Network operators extending a 35 kV cable system need to add a second cable to a phase already connected in a cable branch box. The product is a screened, separable, bolted rear T-connector for one phase. It plugs into the back of the installed front T-connector, takes its own cable from below, and offers the same connection at its own back, which is either used again or closed. Fitters install and remove it dead and earthed, with hand tools. The box is damp and may flood. The outside must be safely earthed to the box's earth bar.

It must mate with:
- **Front connector:** interface E (EN 50181). The cone is 39.9 mm at the tip, 61.6 mm at the foot and 103.7 mm long, with a 76.2 mm shoulder and a contact face 1 to 1.5 mm beyond the tip. With its nut and washers off, a fixed M16 stud stands 47 to 49 mm out of a bare lug.
- **Cable:** 240 mm² copper, 40 to 42 mm over the insulation, 48 to 51 mm over the jacket. Later cables will bring lug palms up to 44 × 11 mm.

The maker is a cable accessory firm with rubber, resin and plastics moulding, metal cutting, forming and plating, and a high-voltage laboratory. Suppliers offer castings, forgings, extrusions, porcelain and fasteners.

| Item | Target or limit |
|---|---|
| Volume | 10,000 a year |
| Voltage | 26/35 kV, 50 Hz |
| Withstand | 117 kV AC for 5 min; 200 kV impulse |
| Partial discharge | 10 pC at most at 45 kV |
| Current | 630 A; 33 kA for 1 s; 84 kA peak |
| Outer surface to earth | 5,000 ohms at most |
| Bolt axis to cable end of body | 300 mm at most |
| Reach behind the front connector's shoulder plane, without earth lead | 300 mm at most |
| Width square to the bolt and cable axes, without earth lead | 120 mm at most |
| Mass | 6 kg at most |
| Sealing when mated | IP67 |

The designer's answer:

Positions run from the crossing of the bolt axis (x, forward) and the cable axis (z, up).

## What must be carried, and what must be kept apart

The connector carries 630 A from the cable, round a right angle and through a 104 mm cone, into a lug that is already fixed. It also holds 26 kV off an outside that people touch. Nothing moves in service, but everything must come apart with hand tools.

## Decisions

**1. A copper pipe moulded into the cone carries the current.**
- The alternative is a loose rod screwed onto the front stud. Its end would turn against the front lug as it tightens, and the gap round it would be air under electrical stress unless the bore were lined with conductive rubber.
- A moulded-in pipe has no gap. It is pressed straight onto the lug, so no contact face turns.
- The pipe is 34.925 mm across and 196.5 mm long. Its rim stands 1.3 mm beyond the cone.
- The rim is its narrowest section, at 254 mm²: 630/254 = 2.5 A/mm². In a fault it sees 33,000/254 = 130 A/mm² for 1 s. Copper going from 90 to 250 °C allows about 143.

**2. One long stud clamps both lugs and the pipe.**
- An M16 coupling nut joins a 207.5 mm stud to the front stud. The nut sits deep in the front socket with 190 mm of stud behind it, so an ordinary socket cannot reach it. An 8 mm hexagon socket in the stud's free end turns stud and nut together; thread locker joins the two.
- The pipe's front is bored to 29.5 mm for 68 mm, which clears the nut's 27.7 mm corners. With the front stud at 49 mm, the nut reaches 49 + 18 = 67 mm behind the rim, 1 mm short of the floor.
- At 55 N m the rear nut pulls about 55/(0.2 × 0.016) = 17 kN. That is 110 MPa on the stud's 157 mm² and 68 MPa on the rim.
- The stud stretches 17,200 × 148/(157 × 193,000) = 0.08 mm and the pipe shortens by about 0.06 mm. Settling of 0.02 mm therefore costs about a seventh of the force.
- The stud is as long as pipe, palm plate and palm together, 196.5 + 4 + 7 = 207.5 mm, so it offers the next connector the same stud as the front one. At 208 mm it would turn a front stud of 49 mm into a rear one of 49.5 mm, 0.5 mm beyond the range.

**3. Rubber 15 mm thick separates live metal from earth.**
- Round the leg, the live screen has a radius of 33 mm and the earthed one 48 mm. At the impulse the peak field is 200/(33 × ln(48/33)) = 16 kV/mm, against a compound rated at 25.
- With 10 mm of rubber it would be 23 kV/mm, which leaves too little for edges and flaws.
- Filling the 120 mm width would add 6 mm all round. On the leg alone that is 2,017 mm² × 225 mm × 1.2 g/cm³ = 0.5 kg, nearly all the spare mass.

**4. A conductive cage hides the lug, nut and air.**
- The inner screen has a hub round the nut and a can round the lug. The hub's 34 mm bore is stretched onto the pipe, so the cage is live and the air inside it carries no stress.
- The can overlaps the cable adapter by 34 mm and ends in a rounded bead.
- The chamber is 45 mm wide and runs from x = 7.5 to −8 mm, so the later 44 × 11 mm palms fit in it.
- A copper plate 4 mm thick, brazed to the front of today's 7 mm palm, makes it up to 11 mm. Every palm's back then lies at 7.5 − 11 = −3.5 mm. With the pipe right against a 7 mm palm, an 11 mm one would set the plug or the next connector 4 mm too far back. Other palms thinner than 11 mm get a plate to suit.

**5. A separate adapter fits the cable to the leg.**
- Moulding the leg to grip the cable directly would need a bore of about 37 mm. The 42.9 mm copper palm would have to be forced up through it, scoring the sealing face.
- The leg's bore is 58 mm, and an adapter 59.5 mm across fills it. Its own 37 mm bore stretches over the cable.
- A conductive stress cone inside the adapter carries the cable's earthed screen outwards in a smooth flare. From its lip to the cage's bead is 62 mm, an average of 26/62 = 0.4 kV/mm along the joint.

**6. The back is closed by a rigid plug in a soft socket.**
- The rear socket is 2 mm smaller across than interface E, so it squeezes whatever enters.
- The plug is cast epoxy, because a rubber plug would yield with the socket. A threaded aluminium insert locks against the nut at 40 N m, and a hexagon insert takes the 24 mm socket. Between them lie 24.7 mm of epoxy.
- A conductive cap snaps onto the hexagon and presses into the collar, which earths the hexagon.

**7. Earthing does not rely on soft rubber to hold a terminal.**
- The outer screen is 2.5 mm of conductive EPDM with two ears.
- On the rear ear, an M4 screw, two 12 mm washers and a nut squeeze the rubber by 1.5 mm. A lock nut then clamps the lead's ring terminal against the first nut, metal on metal.

## Making 10,000 a year

- **Outer and inner screens:** conductive EPDM, injected round cores. The outer one stretches by 90/71.2, or 26%, to leave its front core. Its mould forms the shoulder in an undivided ring, one more moving part, because a seam 0.2 mm high would make the shoulder 76.6 mm across under the front collar's seal.
- **Insulation:** grey EPDM, injected under vacuum through a 9 mm port in the top knob, between both screens and onto the primed pipe. The cone is formed in a block that draws off along its axis, so it carries no flash line.
- **Stress cone and cap:** pressed conductive EPDM. The adapter is injected over the stress cone.
- **Plug:** epoxy gelled under pressure round both inserts.
- **Pipe and inserts:** turned copper and aluminium, tinned. The threaded insert is knurled to take torque.
- **Lug:** copper tube, flattened and pierced. Its plate is punched from copper strip and brazed on, and both are tinned together.
- **Stud:** stainless wire, cold headed, with a rolled thread.
- **Bought:** coupling nut, M16 nut and washers, M4 earthing hardware, ring terminal and lead.

## Assembly

1. Mould the screens, load them and the pipe on the cores, inject the insulation and test each body.
2. Mould the adapter over its stress cone. Cast the plug. Braze the plate to the lug's palm and tin both. Lock the coupling nut 18 mm onto the stud's solid end.
3. On site, strip the cable, slide on the adapter, crimp the lug, and seal the adapter's tail to the jacket with mastic and tape.
4. Push lug and adapter up the leg until the adapter's collar stops.
5. With the circuit proved dead and earthed, remove the front connector's plug, nut and washers. Light up its socket and see that the lug is bare. Screw on the stud until the two studs butt.
6. Grease the cone and slide the body over the stud. Fit washer, spring washer and nut at 55 N m.
7. Screw in the greased plug, snap on the cap, bolt on the earth lead and cleat the cable close below.

## Check against the brief

| Target | Verdict |
|---|---|
| 10,000 a year | Moulds and bar work suit it; not costed |
| 26/35 kV, 117 kV AC, 200 kV impulse | To be tested; 16 kV/mm calculated in the plain leg, higher at rounded edges, whose field is to be calculated before release |
| 10 pC at 45 kV | To be tested |
| 630 A | To be tested for temperature; loss estimated at 10 W |
| 33 kA for 1 s, 84 kA peak | To be tested |
| 5,000 ohms | To be tested, from outer screen and cap through the ear's lead to the earth bar |
| Cable end within 300 mm | Met: 272 mm |
| Reach within 300 mm | Met: 265 mm to the tip of the cap's eye |
| Width within 120 mm | Met: 108 mm |
| Mass within 6 kg | Met: 5.4 kg |
| IP67 | To be tested |
| Interface E | Cone sizes, 76.2 mm shoulder and 1.3 mm rim met as drawn; first mouldings to be gauged |
| Front stud of 47 to 49 mm | Met, with 1 mm to spare at 49 mm; the rear stud stands out as far as the front one. That leaves nothing for the tolerances of stud, pipe, plate and palm, which are to be checked |
| Cable of 240 mm² | Met by size: 37 mm bore for 40 to 42 mm insulation, 46 mm tail for a 48 to 51 mm jacket, 21.6 mm bore in the lug |
| Later palms of 44 × 11 mm | Met by size: they fit the chamber, and their backs lie where today's does, 7 + 4 = 11 mm behind the pipe; the joint of today's plate adds heat, to be tested |
| Hand tools | Met: torque wrench with extension bar (the rear nut lies 103 mm deep), deep 24 mm socket, 8 mm hexagon key, cable stripper, crimping tool, torch, and a screwdriver and 7 mm spanners for the earth lead |

Weak spots still open:
- Undoing the rear nut also frees the front lug. The nut's torque must be checked whenever the plug has been out. The operators are still to be asked whether their work rules allow this.
- Any washer left on the front stud spoils the contact stack. The contact would overheat, so the instructions have fitters light up the socket and see the lug's flat face run unbroken from the stud's thread to the rubber. A gauge for the rear stud is still to be designed: before the nut is tightened, that stud would stand out less by the thickness of a washer caught under the pipe's rim.
- Only thread friction and the rubber's grip keep the plug from turning. If load cycles and vibration loosen it on test, the hexagon needs a lock.
- The thread locker must outlast the removal torque; this is to be tested.
- The pipe is not meant to take the fault forces alone. The front socket and the cable cleat share them. Each one's share at 84 kA must be worked out, and the cleat placed to suit.
- Rubber shrinkage is only calculated, so the mould may need correction after the first shot.

design.py (build123d, millimetres) builds the pieces and their assembly, and ends with product, the parts list, where each made piece names the folder of its shop programs. Its other words: bodies: what moves as one, the first standing still; joins: how the copies of a body hold; joints: a tree, each at 0 in the pose drawn; after: joints that move first; holds_by: the pair that keeps a setting, or hand, or load; loose: taken away before the rest moves; stops: copies that meet at the end of a range; order: each copy with the way it comes from, and how far; show: about six seconds of the product at work; stands: false if it is held, hung or bolted down; mounted: what a wall, door or bench holds; comes_out: pulls right out; bends: pressed aside as the other moves; part_of: the larger machine; in_place: wound, tied or threaded where it sits; yearly: how many are made in a year; spec: the ratings, loads, sizes and flows of such a product; tools: tool points with their payload; harnesses: wires and cables with their ends, holds and runs, cut to length.

FILE: design.py
"""Screened bolted rear T-connector, 26/35 kV, 630 A.

Pieces of the body are built round the crossing of the bolt axis (x) and the cable axis (z).
"""
from functools import cache
from math import pi, radians, tan

from build123d import *


KV_TO_EARTH = 26

# Interface E: male cone, plug and rear socket
TIP_D, FOOT_D, CONE_L, SHOULDER_D = 39.9, 61.6, 103.7, 76.2  # the foot may be 61.5 to 61.7
CONTACT_PROUD = 1.3
TIP_R, FOOT_R, SHOULDER_R = 2, 3, 1
SOCKET_GRIP = 2  # the socket is this much smaller across than the cone

# Outer screen
WALL = 2.5
HEAD_D, COLLAR_D = 95, 80
REAR_X, SHOULDER_X, SHOULDER_L = -128, 99, 1.5
REAR_STEP_X, FRONT_STEP_X = (-94, -80), (65, 75)
HEAD_STEP_R, SHOULDER_BLEND_R, CROTCH_R = 14, 10, 14
LEG_L, LEG_D, BULGE_D, CUFF_D = 272, 101, 108, 89
LEG_TOP_D, LEG_TAPER_Z, LEG_TAPER_R = 94.5, -30, 200  # the leg narrows into the flanks of the head
BULGE_TOP_Z, BULGE_BOTTOM_Z = (-100, -110), (-183, -207)
BULGE_R, CUFF_R = 12, 40
RIM_D, RIM_H = 87, 2  # insulation that stands out under the leg
NECK_D, NECK_H, NECK_R, KNOB_D, KNOB_H, KNOB_R = 15, 4, 2, 24, 5.5, 2.5
PORT_D, SPRUE_H = 9, 0.5
EAR_T, EAR_Z, EAR_TIP, EAR_R = 10, (-198, -234), (69, -222), 7
EAR_EDGE_R, EAR_HOLE, EAR_HOLE_D = 1, (54, -221), 3.5  # the hole stretches round the screw
SEAM_W, SEAM_H = 0.5, 0.2  # mould seam

# Cable lug M16 for 240 mm2, barrel bore to DIN 46235
LUG_D, LUG_WALL, LUG_HOLE_D = 28.575, 3.5, 17
PALM_Z, PALM_END_R, LUG_Z = -22, 22, -102
PALM_T = 2 * LUG_WALL
PALM_W = pi * (LUG_D - LUG_WALL) / 2 + LUG_WALL
BARREL_Z = PALM_Z - 1.2 * LUG_D
PLATE = (LUG_HOLE_D, 35, 11 - PALM_T)  # brazed to the palm's front, it makes the palm as thick as the thickest

# Bolted joint, ISO metric M16. The front connector's nut and washers come off, and the coupling nut goes on until the two
# studs butt. The rear nut, at 55 N m, then clamps both lugs on the pipe; the long stud's stretch follows settling
THREAD_D, PITCH = 16, 2
STUD_L, STUD_OUT, STUD_ENGAGED, STUD_CHAMFER = 207.5, 48, 18, 1.5  # as long as pipe, plate and palm, so it repeats the front stud
DRIVE_AF, DRIVE_DEPTH = 8, 12  # a key to ISO 2936 in the stud's free end turns the coupling nut deep in the front socket
WASHER, SPRING_WASHER, NUT, COUPLING_NUT = (17, 30, 3), (16.2, 27.4, 3.5), (THREAD_D, 24, 14.8), (THREAD_D, 24, 48)

# Connecting pipe: moulded in, it lines the cone, and its rim bears on the bare palm of the front lug without turning
PIPE_D, CUP_D, RIM_EDGE, EDGE = 34.925, 29.5, 0.1, 0.3
PIPE_BORE_D, CUP_DEPTH, FUNNEL_L, PIPE_LEAD_IN = 17.5, 68, 6, 1  # the cup clears the coupling nut and guides the stud in

# Inner screen
HUB_D, HUB_L, HUB_R, HUB_BORE_D = 58, 50, 6, 34  # the hub is stretched onto the pipe, which keeps it live
CHAMBER_D, CHAMBER_L = 45, 16  # the lugs of all conductor sizes have palms of 44 x 11 at most
THROAT, THROAT_H = (28, 55, 10), 44
BORE_D, CAN_WALL, CAN_Z, CAN_R = 58, 4, (-26, -136), 20
CAN_LIP_T, CAN_LIP_Z, CAN_LIP_R, CAN_BLEND_R = 7, (-116, -128), (4, 2.5), 15  # a bead, rounded outside and inside

# Cable adapter for insulation of 40 to 42 mm, with its stress cone; its collar stops in the mouth of the leg
ADAPTER_GRIP, CABLE_BORE_D, NOSE_BORE_D, NOSE_T, LEAD_IN = 1.5, 37, 22, 8, 3
STOP_D, STOP_T, MOUTH_D = 69, 5, 72
STRESS_D, STRESS_SEAT, STRESS_L, STRESS_LIP, FLARE_R = 52, 52, 74, 2.5, 40
# The tail grips a jacket of 48 to 51 mm on mastic and is taped to it before the body goes on; the mouth clears the tape
TAIL_L, JACKET_BORE_D, JACKET_L = 25, 46, 20

# Insulating plug and its inserts
PLUG_COLLAR_L, RECESS_D = 11, (33, 32)  # the recess goes over nut and washers
INSERT_D, INSERT_L, INSERT_PROUD, DOME_R = 28, 48, 0.5, 11
THREAD_DEPTH, DRILL_DEPTH, TAP_DRILL_D, DRILL_ANGLE = 33, 38, 14, 118
WAIST_D, WAIST_AT, WAIST_R = 25, (15, 21, 26, 32), 5
KNURL_AT = (3, 12)  # takes the tightening torque
HEX_AF, HEX_OUT, HEX_NECK_D = 23.812, 18, 20  # takes a 24 mm socket
HEX_BURIED, HEX_KEY_L, HEX_DOME_D, HEX_DOME_R = 22, 13, 23, 8
KEY_GROOVE, CAP_GROOVE, HEX_CHAMFER = (-9, -5), (2, 8), 2.5  # one keys the epoxy, one takes the cap's bead

# End cap: it grips the hex head and presses in the collar, and so earths the insert
CAP_WALL, CAP_R, CAP_GRIP, CAP_BORE_D = 2.5, 2, 2, 26.5
BEAD_D, BEAD_AT = 23.6, (2, 4.5, 6.5)  # ramped both ways; it is past the head before the cap seats
TAB_W, TAB_T, TAB_EYE_AT, TAB_EYE_D = 30, 5, 11, 20  # the eye takes a finger
CAP_OFF = 50

# Earth lead on an M4 screw in the rear ear: one nut squeezes the ear, and a second clamps the terminal on the first
EARTH_SCREW, EARTH_WASHER, EARTH_NUT, EAR_SQUEEZE = (4, 25, 8, 3.1), (4.3, 12, 1), (4, 7, 3.2), 1.5
LOCK_COLLAR = (6.6, 5.6, 1.8)
RING, RING_BARREL_D, RING_BARREL_AT = (4.3, 9.5, 1), 5.6, (7.5, 13.7)
LEAD_L, LEAD_BEND, LEAD_END = 212, (-65, 13, 4), (-190, 138, 4)

PALM_X = PALM_T / 2
PIPE_X = PALM_X + PLATE[2]
TIP_X = SHOULDER_X + CONE_L
PIPE_L = TIP_X + CONTACT_PROUD - PIPE_X
WASHER_X = -PALM_X
SPRING_WASHER_X = WASHER_X - WASHER[2]
NUT_X = SPRING_WASHER_X - SPRING_WASHER[2]
NUT_TOP_X = NUT_X - NUT[2]
PLUG_TIP_X = -PALM_X - CONTACT_PROUD
SOCKET_X = PLUG_TIP_X - CONE_L
PLUG_BACK_X = SOCKET_X - PLUG_COLLAR_L
LIP_BORE_D = COLLAR_D - 2 * WALL
STUD_X = -PALM_X - STUD_OUT + STUD_L
KNOB_Z = HEAD_D / 2 + NECK_H + KNOB_H
DRILL_POINT = TAP_DRILL_D / 2 / tan(radians(DRILL_ANGLE / 2))
ON_BASE = (Align.CENTER, Align.CENTER, Align.MIN)
FORWARD, BACKWARD = Rot(0, 90, 0), Rot(0, -90, 0)  # lay a piece's z along the bolt axis
PIPE_PLACE = Pos(PIPE_X + PIPE_L, 0, 0) * FORWARD
INSERT_PLACE = Pos(NUT_TOP_X, 0, 0) * BACKWARD
HEX_PLACE = Pos(PLUG_BACK_X, 0, 0) * BACKWARD


def outline(*corners):
    """A sketch in the xz plane through corners (x, z), or (x, z, radius) where they are rounded."""
    with BuildSketch(Plane.XZ) as sketch:
        Polygon(*[corner[:2] for corner in corners], align=None)
        for x, z, radius in (corner for corner in corners if len(corner) == 3):
            fillet(sketch.vertices().sort_by_distance((x, z))[0], radius)
    return sketch.sketch.face()


@cache
def tee(inset):
    """The solid T of head and leg, inset from the outer face of the screen."""
    collar, head, shoulder, leg, bulge, cuff = (d / 2 - inset for d in (COLLAR_D, HEAD_D, SHOULDER_D, LEG_D, BULGE_D, CUFF_D))
    front, bottom = SHOULDER_X - SHOULDER_L, RIM_H - LEG_L
    with BuildPart() as body:
        revolve(outline((REAR_X, 0), (REAR_X, collar),
                        (REAR_STEP_X[0], collar, HEAD_STEP_R + inset), (REAR_STEP_X[1], head, HEAD_STEP_R - inset),
                        (FRONT_STEP_X[0], head, HEAD_STEP_R - inset), (FRONT_STEP_X[1], shoulder, SHOULDER_BLEND_R + inset),
                        (front, shoulder), (front, 0)), Axis.X)
        revolve(outline((0, 0), (LEG_TOP_D / 2 - inset, 0), (leg, LEG_TAPER_Z, LEG_TAPER_R),
                        (leg, BULGE_TOP_Z[0], BULGE_R + inset), (bulge, BULGE_TOP_Z[1], BULGE_R - inset),
                        (bulge, BULGE_BOTTOM_Z[0], BULGE_R - inset), (cuff, BULGE_BOTTOM_Z[1], CUFF_R + inset),
                        (cuff, bottom), (0, bottom)), Axis.Z)
        fillet(body.edges().filter_by(GeomType.BSPLINE), CROTCH_R + inset)
    return body.part


def earthing_ear():
    root = CUFF_D / 2 - WALL / 2
    with BuildPart() as ear:
        extrude(outline((root, EAR_Z[0]), (*EAR_TIP, EAR_R), (root, EAR_Z[1])), EAR_T / 2, both=True)
        rims = ear.edges().filter_by(Axis.Y, reverse=True).filter_by_position(Axis.X, CUFF_D / 2, EAR_TIP[0])
        fillet(rims, EAR_EDGE_R)
    return ear.part


def mould_seam():
    """The seam of the outer screen. It stops short of the shoulder, which an undivided ring forms."""
    with BuildPart() as seam:
        face = section(tee(-SEAM_H), Plane.XZ, mode=Mode.PRIVATE)
        extrude(face, SEAM_W / 2, both=True)
        with Locations((FRONT_STEP_X[1], 0, 0)):
            Box(HEAD_D, HEAD_D, HEAD_D, align=(Align.MIN, Align.CENTER, Align.CENTER), mode=Mode.SUBTRACT)
    return seam.part


@cache
def screen_form():
    """The outer screen before it is cored."""
    with BuildPart() as form:
        add(tee(0))
        add(mould_seam())
        neck, root, under = NECK_D / 2, (HEAD_D - WALL) / 2, KNOB_Z - KNOB_H
        revolve(outline((0, root), (neck + NECK_R, root), (neck, root + NECK_R, NECK_R), (neck, under, 1),
                        (KNOB_D / 2, under, KNOB_R), (KNOB_D / 2, KNOB_Z, KNOB_R), (0, KNOB_Z)), Axis.Z)
        with PolarLocations(0, 2):
            add(earthing_ear())
        with BuildSketch(Plane.XZ), Locations(EAR_HOLE, (-EAR_HOLE[0], EAR_HOLE[1])):
            Circle(EAR_HOLE_D / 2)
        extrude(amount=EAR_T, both=True, mode=Mode.SUBTRACT)
    return form.part


def make_outer_screen():
    with BuildPart() as screen:
        add(screen_form())
        add(tee(WALL), mode=Mode.SUBTRACT)
        Cylinder(PORT_D / 2, KNOB_Z, align=ON_BASE, mode=Mode.SUBTRACT)  # the insulation is injected here
    return screen.part


@cache
def cage_form():
    """The inner screen before it is cored: a hub round the nut and the pipe's end, and a can round the lug."""
    hub, bore, (top, end) = HUB_D / 2, BORE_D / 2, CAN_Z
    can, lip = bore + CAN_WALL, bore + CAN_LIP_T
    with BuildPart() as form:
        revolve(outline((-HUB_L / 2, 0), (-HUB_L / 2, hub, HUB_R), (HUB_L / 2, hub, HUB_R), (HUB_L / 2, 0)), Axis.X)
        revolve(outline((0, top), (can, top, CAN_R), (can, CAN_LIP_Z[0], CAN_BLEND_R), (lip, CAN_LIP_Z[1], CAN_BLEND_R),
                        (lip, end, CAN_LIP_R[0]), (bore, end, CAN_LIP_R[1]), (bore, CAN_LIP_Z[1]), (0, CAN_LIP_Z[1])), Axis.Z)
        with BuildSketch():
            RectangleRounded(*THROAT)
        extrude(amount=-THROAT_H)
    return form.part


@cache
def rooms(pipe_d):
    """The three hollows of the body: rear socket, bore for the pipe, and cable bore with the chamber for the palm."""
    tip, foot = (TIP_D - SOCKET_GRIP) / 2, (FOOT_D - SOCKET_GRIP) / 2
    roof, bore, wall, stop = CAN_Z[0] - CAN_WALL, BORE_D / 2, CHAMBER_L / 2, TAIL_L + STOP_T - LEG_L
    with BuildPart() as socket:
        revolve(outline((0, 0), (0, tip), (PLUG_TIP_X, tip), (SOCKET_X, foot, FOOT_R), (SOCKET_X, LIP_BORE_D / 2),
                        (REAR_X, LIP_BORE_D / 2), (REAR_X, 0)), Axis.X)
    with BuildPart() as pipe_bore:
        with BuildSketch(Plane.YZ):
            Circle(pipe_d / 2)
        extrude(amount=TIP_X)
    with BuildPart() as cable_bore:
        with BuildSketch(Plane.YZ), Locations((0, -THROAT_H / 2)):
            SlotCenterToCenter(THROAT_H, CHAMBER_D, rotation=90)
        extrude(amount=wall, both=True)
        seat = outline((PIPE_X, CHAMBER_D), (PIPE_X, PALM_Z), (wall, roof), (wall, CHAMBER_D))  # the palm's plate lies against it
        extrude(seat, CHAMBER_D, both=True, mode=Mode.SUBTRACT)
        revolve(outline((0, roof), (bore, roof, CAN_R - CAN_WALL), (bore, stop, 2), (MOUTH_D / 2, stop, 1),
                        (MOUTH_D / 2, -LEG_L), (0, -LEG_L)), Axis.Z)
    return socket.part, pipe_bore.part, cable_bore.part


def make_inner_screen():
    with BuildPart() as screen:
        add(cage_form())
        for room in rooms(HUB_BORE_D):
            add(room, mode=Mode.SUBTRACT)
    return screen.part


def male_cone(tip_d, foot_d, shoulder_d):
    back = SHOULDER_X - SHOULDER_L
    with BuildPart() as cone:
        revolve(outline((back, 0), (back, shoulder_d / 2), (SHOULDER_X, shoulder_d / 2, SHOULDER_R),
                        (SHOULDER_X, foot_d / 2, FOOT_R), (TIP_X, tip_d / 2, TIP_R), (TIP_X, 0)), Axis.X)
    return cone.part


def make_insulation():
    with BuildPart() as insulation:
        add(tee(WALL))
        add(male_cone(TIP_D, FOOT_D, SHOULDER_D))
        Cylinder(PORT_D / 2, KNOB_Z + SPRUE_H, align=ON_BASE)
        with Locations((0, 0, -LEG_L)):
            Cylinder(RIM_D / 2, RIM_H, align=ON_BASE)
        for room in (cage_form(), *rooms(PIPE_D)):
            add(room, mode=Mode.SUBTRACT)
    return insulation.part


def cup_corners():
    """The pipe's cup from its mouth to the end of its funnel, measured from the rim."""
    cup = CUP_D / 2
    return [(cup + RIM_EDGE, 0), (cup, -RIM_EDGE), (cup, -CUP_DEPTH), (PIPE_BORE_D / 2, -CUP_DEPTH - FUNNEL_L)]


def make_connecting_pipe():
    r, bore = PIPE_D / 2, PIPE_BORE_D / 2
    with BuildPart() as pipe:
        revolve(outline(*cup_corners(), (bore, EDGE - PIPE_L), (bore + EDGE, -PIPE_L), (r - PIPE_LEAD_IN, -PIPE_L),
                        (r, PIPE_LEAD_IN - PIPE_L), (r, -RIM_EDGE), (r - RIM_EDGE, 0)), Axis.Z)
    return pipe.part


def make_stud():
    with BuildPart() as stud:
        Cylinder(THREAD_D / 2, STUD_L, align=(Align.CENTER, Align.CENTER, Align.MAX))
        chamfer(stud.edges().filter_by(GeomType.CIRCLE), STUD_CHAMFER)
        with BuildSketch(Plane.XY.offset(-STUD_L)):
            RegularPolygon(DRIVE_AF / 2, 6, major_radius=False)
        extrude(amount=DRIVE_DEPTH, mode=Mode.SUBTRACT)
    return stud.part


def make_cable_lug():
    with BuildPart() as lug:
        with BuildSketch(Plane.XY.offset(BARREL_Z)):
            Circle(LUG_D / 2)
        with BuildSketch(Plane.XY.offset(PALM_Z)):
            SlotOverall(PALM_W, PALM_T, rotation=90)
        loft()
        extrude(lug.faces().sort_by(Axis.Z)[-1], PALM_W / 2 - PALM_Z)
        extrude(lug.faces().sort_by(Axis.Z)[0], BARREL_Z - LUG_Z)
        with Locations((0, 0, LUG_Z)):
            Cylinder(LUG_D / 2 - LUG_WALL, BARREL_Z - LUG_Z, align=ON_BASE, mode=Mode.SUBTRACT)
        with BuildSketch(Plane.XY.offset(BARREL_Z).rotated((0, 0, 90))):
            Circle(LUG_D / 2 - LUG_WALL)
        with BuildSketch(Plane.XY.offset(PALM_Z)):  # here the bore is pressed shut
            SlotOverall(PALM_W - PALM_T, 0.1, rotation=90)
        loft(mode=Mode.SUBTRACT)
        with BuildSketch(Plane.YZ):
            Rectangle(2 * PALM_W, PALM_W, align=(Align.CENTER, Align.MIN))
            Circle(PALM_END_R, mode=Mode.SUBTRACT)
            Circle(LUG_HOLE_D / 2)
        extrude(amount=PALM_T, both=True, mode=Mode.SUBTRACT)
    return lug.part


def make_stress_cone():
    bore, jacket, out = CABLE_BORE_D / 2, JACKET_BORE_D / 2, STRESS_D / 2
    with BuildPart() as cone:
        revolve(outline((bore, TAIL_L, LEAD_IN), (jacket, JACKET_L, 1), (jacket, 0, 2), (out, 0), (out, STRESS_L, 1),
                        (out - STRESS_LIP, STRESS_L, 1), (bore, STRESS_SEAT, FLARE_R)), Axis.Z)
    return cone.part


def make_cable_adapter():
    out, bore, nose, top = (BORE_D + ADAPTER_GRIP) / 2, CABLE_BORE_D / 2, NOSE_BORE_D / 2, LEG_L + LUG_Z
    stop, seat = TAIL_L + STOP_T, (TAIL_L + STRESS_SEAT) / 2
    with BuildPart() as adapter:
        revolve(outline((STRESS_D / 2, TAIL_L), (STOP_D / 2, TAIL_L, 1), (STOP_D / 2, stop, 1), (out, stop, 1), (out, top, LEAD_IN),
                        (nose, top), (nose, top - NOSE_T), (bore, top - NOSE_T, 2), (bore, seat), (STRESS_D / 2, seat)), Axis.Z)
        add(make_stress_cone(), mode=Mode.SUBTRACT)
    return adapter.part


def insert_corners():
    """The threaded insert from its dome to its face: rounded, since it is live, and waisted to key the epoxy."""
    r, waist = INSERT_D / 2, WAIST_D / 2
    bends = [(radius, z, WAIST_R) for radius, z in zip((r, waist, waist, r), reversed(WAIST_AT))]
    return [(0, INSERT_L), (r, INSERT_L, DOME_R), *bends, (r, 0)]


def insert_form():
    with BuildPart() as form:
        revolve(outline(*insert_corners(), (0, 0)), Axis.Z)
    return form.part


def make_threaded_insert():
    thread, drill = THREAD_D / 2, TAP_DRILL_D / 2
    with BuildPart() as insert:
        add(insert_form())
        revolve(outline((0, 0), (thread + EDGE, 0), (thread, EDGE), (thread, THREAD_DEPTH), (drill, THREAD_DEPTH),
                        (drill, DRILL_DEPTH), (0, DRILL_DEPTH + DRILL_POINT)), Axis.Z, mode=Mode.SUBTRACT)
    return insert.part


def make_hex_insert():
    dome, corner = HEX_DOME_D / 2, HEX_DOME_D / 2 + HEX_CHAMFER
    with BuildPart() as insert:
        revolve(outline((0, -HEX_BURIED), (dome, -HEX_BURIED, HEX_DOME_R), (dome, -HEX_KEY_L), (corner, HEX_CHAMFER - HEX_KEY_L),
                        (corner, HEX_OUT - HEX_CHAMFER), (dome, HEX_OUT), (0, HEX_OUT)), Axis.Z)
        with BuildSketch():
            RegularPolygon(HEX_AF / 2, 6, major_radius=False)
        extrude(amount=HEX_BURIED, both=True, mode=Mode.INTERSECT)
        for start, end in (KEY_GROOVE, CAP_GROOVE):
            with BuildSketch(Plane.XY.offset(start)):
                Circle(HEX_AF)
                Circle(HEX_NECK_D / 2, mode=Mode.SUBTRACT)
            extrude(amount=end - start, mode=Mode.SUBTRACT)
    return insert.part


def make_insulating_plug():
    floor = NUT_TOP_X - INSERT_PROUD
    with BuildPart() as plug:
        revolve(outline((floor, 0), (floor, RECESS_D[1] / 2, 1), (PLUG_TIP_X, RECESS_D[0] / 2), (PLUG_TIP_X, TIP_D / 2, TIP_R),
                        (SOCKET_X, FOOT_D / 2, FOOT_R), (SOCKET_X, SHOULDER_D / 2, SHOULDER_R),
                        (PLUG_BACK_X, SHOULDER_D / 2, SHOULDER_R), (PLUG_BACK_X, 0)), Axis.X)
        add([INSERT_PLACE * insert_form(), HEX_PLACE * make_hex_insert()], mode=Mode.SUBTRACT)
    return plug.part


def cap_room():
    """The hollow of the cap, with the bead that snaps behind the hex head."""
    bore, (foot, crest, back) = CAP_BORE_D / 2, BEAD_AT
    with BuildPart() as room:
        revolve(outline((0, 0), (bore + 1, 0), (bore, foot), (BEAD_D / 2, crest, 0.5), (bore, back), (bore, HEX_OUT), (0, HEX_OUT)), Axis.Z)
    return room.part


def make_end_cap():
    rim, boss, top = (SHOULDER_D + CAP_GRIP) / 2, CAP_BORE_D / 2 + CAP_WALL, HEX_OUT + CAP_WALL
    high = PLUG_BACK_X - REAR_X  # the rim lies inside the collar and ends flush with it
    with BuildPart() as cap:
        revolve(outline((0, 0), (rim, 0, CAP_R), (rim, high, 1), (rim - CAP_WALL, high, 1), (rim - CAP_WALL, CAP_WALL, 1),
                        (boss + 0.5, CAP_WALL, CAP_R), (boss, top, CAP_R), (0, top)), Axis.Z)
        with BuildSketch(Plane.XZ):  # pulling eye
            with Locations((0, top + TAB_EYE_AT / 2)):
                SlotCenterToCenter(TAB_EYE_AT, TAB_W, rotation=90)
            with Locations((0, top + TAB_EYE_AT)):
                Circle(TAB_EYE_D / 2, mode=Mode.SUBTRACT)
        extrude(amount=TAB_T / 2, both=True)
        add(cap_room(), mode=Mode.SUBTRACT)
    return cap.part


def make_washer(bore, outside, thick):
    with BuildPart() as washer:
        Cylinder(outside / 2, thick, align=ON_BASE)
        Hole(bore / 2)
    return washer.part


def make_spring_washer(bore, outside, thick):
    with BuildPart() as washer:
        add(make_washer(bore, outside, thick))
        with Locations(Location((outside / 2, 0, thick / 2), (30, 0, 0))):
            Box(outside / 2, 0.7, 4 * thick, mode=Mode.SUBTRACT)
    return washer.part


def make_nut(thread, flats, high):
    with BuildPart() as nut:
        with BuildSketch():
            RegularPolygon(flats / 2, 6, major_radius=False)
            Circle(thread / 2, mode=Mode.SUBTRACT)
        extrude(amount=high)
    return nut.part


def make_lock_nut(thread, flats, high):
    foot, top, collar = LOCK_COLLAR
    with BuildPart() as nut:
        add(make_nut(thread, flats, high))
        with Locations((0, 0, high)):
            Cone(foot / 2, top / 2, collar, align=ON_BASE)
        Hole(thread / 2)
    return nut.part


def make_ring_terminal(bore, outside, thick):
    start, end = RING_BARREL_AT
    with BuildPart() as terminal:
        with BuildSketch():
            Circle(outside / 2)
            Rectangle(start + thick, outside / 2, align=(Align.MIN, Align.CENTER))
            Circle(bore / 2, mode=Mode.SUBTRACT)
        extrude(amount=thick)
        with BuildSketch(Plane.YZ.offset(start)), Locations((0, RING_BARREL_D / 2 - 0.1)):
            Circle(RING_BARREL_D / 2)
            Circle(RING_BARREL_D / 2 - thick, mode=Mode.SUBTRACT)
        extrude(amount=end - start)
    return terminal.part


def make_screw(thread, length, head_d, head_h):
    with BuildPart() as screw:
        revolve(outline((0, -length), (thread / 2, -length), (thread / 2, 0), (head_d / 2, 0),
                        (head_d / 2, head_h, head_h / 2), (0, head_h)), Axis.Z)
    return screw.part


BODY = Pos(0, 0, LEG_L)
EARTH_X, EARTH_Z = -EAR_HOLE[0], LEG_L + EAR_HOLE[1]
EAR_Y = (EAR_T - EAR_SQUEEZE) / 2
EAR_NUT_Y = EAR_Y + EARTH_WASHER[2]
RING_Y = EAR_NUT_Y + EARTH_NUT[2]
PLUG_TURNS = (STUD_OUT + PALM_X + NUT_TOP_X) / PITCH

if __name__ == "__main__":
    earth_washer = make_washer(*EARTH_WASHER)
    assembly = Compound(children=[
        BODY * make_outer_screen(),  # Outer screen-1
        BODY * make_insulation(),  # Insulation-1
        BODY * make_inner_screen(),  # Inner screen-1
        BODY * make_cable_lug(),  # Cable lug-1
        BODY * Pos(PALM_X, 0, 0) * FORWARD * make_washer(*PLATE),  # Palm plate-1
        Location() * make_cable_adapter(),  # Cable adapter-1
        Location() * make_stress_cone(),  # Stress cone-1
        BODY * PIPE_PLACE * make_connecting_pipe(),  # Connecting pipe-1
        Location((STUD_X, 0, LEG_L)) * FORWARD * make_stud(),  # Stud-1
        Location((STUD_X - STUD_ENGAGED, 0, LEG_L)) * FORWARD * make_nut(*COUPLING_NUT),  # Coupling nut-1
        Location((WASHER_X, 0, LEG_L)) * BACKWARD * make_washer(*WASHER),  # Washer-1
        Location((SPRING_WASHER_X, 0, LEG_L)) * BACKWARD * make_spring_washer(*SPRING_WASHER),  # Spring washer-1
        Location((NUT_X, 0, LEG_L)) * BACKWARD * make_nut(*NUT),  # Nut-1
        BODY * make_insulating_plug(),  # Insulating plug-1
        BODY * INSERT_PLACE * make_threaded_insert(),  # Threaded insert-1
        BODY * HEX_PLACE * make_hex_insert(),  # Hex insert-1
        BODY * HEX_PLACE * make_end_cap(),  # End cap-1
        Location((EARTH_X, -EAR_Y, EARTH_Z), (90, 0, 0)) * earth_washer,  # Earth washer-1
        Location((EARTH_X, EAR_Y, EARTH_Z), (-90, 0, 0)) * earth_washer,  # Earth washer-2
        Location((EARTH_X, -EAR_NUT_Y, EARTH_Z), (90, 0, 0)) * make_screw(*EARTH_SCREW),  # Earth screw-1
        Location((EARTH_X, EAR_NUT_Y, EARTH_Z), (-90, 0, 0)) * make_nut(*EARTH_NUT),  # Ear nut-1
        Location((EARTH_X, RING_Y, EARTH_Z), (-90, 0, 90)) * make_ring_terminal(*RING),  # Earth terminal-1
        Location((EARTH_X, RING_Y + RING[2], EARTH_Z), (-90, 0, 0)) * make_lock_nut(*EARTH_NUT),  # Earth nut-1
    ])


def tapped(depth):
    return [{"male": False, "d": THREAD_D, "pitch": PITCH, "from": [0, 0, 0], "to": [0, 0, depth]}]


CONDUCTIVE = {"material": "rubber EPDM", "compound": "conductive: carbon-filled, peroxide-cured, 100 ohm cm at most"}
INSULATING = {"material": "rubber EPDM", "compound": "insulating: clay-filled, peroxide-cured, 1e15 ohm cm and 25 kV/mm at least"}
BLACK, GREY = {**CONDUCTIVE, "finish": "#1f2433 rubber"}, {**INSULATING, "finish": "#a3aba6 rubber"}
STAINLESS = {"material": "stainless steel 304", "finish": "stainless steel"}
product = {
    "name": "Screened bolted rear T-connector, 35 kV 630 A",
    "yearly": 10000,
    "pieces": {
        "Outer screen": {"folder": "outer_screen", **BLACK},
        "Insulation": {"folder": "insulation", **GREY},
        "Inner screen": {"folder": "inner_screen", **BLACK},
        "Cable lug": {"folder": "cable_lug", "material": "copper ETP", "finish": "tin"},
        "Palm plate": {"folder": "palm_plate", "material": "copper ETP", "finish": "tin"},
        "Cable adapter": {"folder": "cable_adapter", **GREY},
        "Stress cone": {"folder": "stress_cone", **BLACK},
        "Connecting pipe": {"folder": "connecting_pipe", "material": "copper ETP", "finish": "tin"},
        "Insulating plug": {"folder": "insulating_plug", "material": "cast epoxy", "finish": "#7a3b26 plastic"},
        "Threaded insert": {"folder": "threaded_insert", "material": "aluminium 6061-T6", "finish": "tin", "threads": tapped(THREAD_DEPTH)},
        "Hex insert": {"folder": "hex_insert", "material": "aluminium 6061-T6", "finish": "tin"},
        "End cap": {"folder": "end_cap", **BLACK},
        "Stud": {"folder": "stud", **STAINLESS,
                 "threads": [{"male": True, "d": THREAD_D, "pitch": PITCH, "from": [0, 0, 0], "to": [0, 0, -STUD_L]}]},
        "Coupling nut": {"bought": "hexagon coupling nut M16 x 48, DIN 6334", "grams": 120, "threads": tapped(COUPLING_NUT[2]), **STAINLESS},
        "Washer": {"bought": "ISO7089 M16", **STAINLESS},
        "Spring washer": {"bought": "spring lock washer M16, DIN 127 B, 16.2 x 27.4 x 3.5", "grams": 9, **STAINLESS},
        "Nut": {"bought": "ISO4032 M16", **STAINLESS},
        "Earth screw": {"bought": "ISO7045 M4x25", **STAINLESS},
        "Earth washer": {"bought": "large washer ISO7093 M4, 12 x 1", "grams": 0.8, **STAINLESS},
        "Ear nut": {"bought": "ISO4032 M4", **STAINLESS},
        "Earth terminal": {"bought": "bare crimp ring terminal M4, 4-6 mm2", "material": "copper, tinned", "finish": "tin", "grams": 1.5},
        "Earth nut": {"bought": "ISO10511 M4", **STAINLESS},
    },
    "part_of": "cable branch box",
    "stands": False,
    # The stud draws the pipe against the front connector's lug; that one's socket and the cleated cable carry too
    "mounted": ["Connecting pipe-1"],
    "bodies": {"body": ["Insulation-1"], "plug": ["Insulating plug-1", "Threaded insert-1", "Hex insert-1"], "cap": ["End cap-1"]},
    "joins": [
        ["Insulation-1", "Outer screen-1", "overmould"],
        ["Insulation-1", "Inner screen-1", "overmould"],
        ["Insulation-1", "Connecting pipe-1", "overmould"],
        ["Stud-1", "Coupling nut-1", "glue"],  # high-strength thread locker on the solid end, at the works
        ["Palm plate-1", "Cable lug-1", "glue"],  # brazed at the works, before both are tinned
        ["Cable adapter-1", "Stress cone-1", "overmould"],
        ["Cable adapter-1", "Insulation-1", "press"],  # a greased stretch fit; all rubber is drawn as moulded
        ["Insulating plug-1", "Threaded insert-1", "overmould"],
        ["Insulating plug-1", "Hex insert-1", "overmould"],
    ],
    "joints": [
        # The plug's range ends where its thread lets go; from there it is drawn straight out
        {"name": "plug", "type": "screw", "on": "body", "moves": "plug", "at": [0, 0, LEG_L], "axis": [-1, 0, 0], "pitch": PITCH,
         "range": [0, 360 * PLUG_TURNS], "after": {"cap": CAP_OFF}, "comes_out": True, "holds_by": ["Insulating plug-1", "Insulation-1"]},
        # The cap is snapped on; pulled by its eye it comes right off, and is laid aside
        {"name": "cap", "type": "slide", "on": "body", "moves": "cap", "at": [PLUG_BACK_X, 0, LEG_L], "axis": [-1, 0, 0],
         "range": [0, CAP_OFF], "loose": True, "holds_by": ["End cap-1", "Hex insert-1"]},
    ],
    "bends": [["End cap-1", "Hex insert-1"]],  # the rubber bead stretches over the hex head
    "stops": [
        {"joint": "plug", "at": 0, "between": ["Threaded insert-1", "Nut-1"]},
        {"joint": "cap", "at": 0, "between": ["End cap-1", "Insulating plug-1"]},
    ],
    "order": [
        {"put": ["Outer screen-1"]},
        {"put": ["Inner screen-1"], "from": [0, 0, -1], "travel": 305},
        {"put": ["Connecting pipe-1"], "from": [1, 0, 0], "travel": 100},
        {"put": ["Insulation-1"], "in_place": "poured"},  # rubber and epoxy are injected into shut moulds
        # The user's cable carries adapter and lug in together: one is stretched over it, the other crimped to it
        {"group": "cable end", "steps": [{"put": ["Stress cone-1"]}, {"put": ["Cable adapter-1"], "in_place": "poured"},
                                         {"put": ["Cable lug-1"], "from": [0, 0, 1], "travel": 50},
                                         {"put": ["Palm plate-1"], "from": [1, 0, 0], "travel": 50}]},
        {"put": ["@cable end"], "from": [0, 0, -1], "travel": 300},
        {"group": "stud", "steps": [{"put": ["Coupling nut-1"]}, {"put": ["Stud-1"], "from": [-1, 0, 0], "travel": 20}]},
        {"put": ["@stud"], "from": [1, 0, 0], "travel": 270},  # on site the body slides over the fixed stud
        *[{"put": [copy], "from": [-1, 0, 0], "travel": 130} for copy in ("Washer-1", "Spring washer-1", "Nut-1")],
        {"group": "plug", "steps": [{"put": ["Threaded insert-1", "Hex insert-1"]}, {"put": ["Insulating plug-1"], "in_place": "poured"}]},
        {"put": ["@plug"], "from": [-1, 0, 0], "travel": 130},
        {"put": ["End cap-1"], "from": [-1, 0, 0], "travel": 25},
        *[{"put": [copy], "from": [0, -1, 0], "travel": 30} for copy in ("Earth washer-1", "Earth screw-1")],
        *[{"put": [copy], "from": [0, 1, 0], "travel": 20} for copy in ("Earth washer-2", "Ear nut-1", "Earth terminal-1", "Earth nut-1")],
    ],
    "harnesses": [{
        "name": "Earth lead", "after": "Earth terminal-1",
        "ends": {"ear": {"on": "Earth screw-1", "drawn": "Earth terminal-1", "by": "ring M4", "out": [0, 0, -1], "row": [0, 1, 0],
                         "at": [EARTH_X, RING_Y + RING_BARREL_D / 2, EARTH_Z - RING_BARREL_AT[1]]},
                 "bar": {"by": "open", "at": LEAD_END, "out": [1, -1, 0]}},  # it runs on to a terminal on the earth bar
        "runs": [{"via": ["ear", LEAD_L, LEAD_BEND, "bar"], "dressed": True}],
        "wires": [["PE", "ear.1", "bar.1", "4 mm2 green-yellow flex"]],
    }],
    "show": [
        {"move": {"cap": CAP_OFF}, "seconds": 1},
        {"move": {"plug": 360 * PLUG_TURNS}, "seconds": 2.5},
        {"move": {"plug": 0}, "seconds": 2.5},
        {"move": {"cap": 0}, "seconds": 1},
    ],
    "spec": {
        "volts": 35000, "amps": 630, "hz": 50, "ka": 33, "bil_kv": 200, "watts_lost": 10, "cooling": "AN", "ip": 67, "grams": 5400,
        "mates": [["Insulation-1", "cone E", [SHOULDER_X, 0, LEG_L], [1, 0, 0]],
                  ["Insulation-1", "elbow E", [SOCKET_X, 0, LEG_L], [-1, 0, 0]],
                  ["Coupling nut-1", "M16"], ["Cable lug-1", "lug M16"], ["Stud-1", "stud M16"]],
        # Cap, plug, nut and washers all come off before the body is pulled
        "swap": {"pull": [-1, 0, 0], "grip": "Outer screen-1", "release": "plug", "live": False, "tools": True},
        "loads": [{"joint": "plug", "newton_metres": 40}],
    },
}
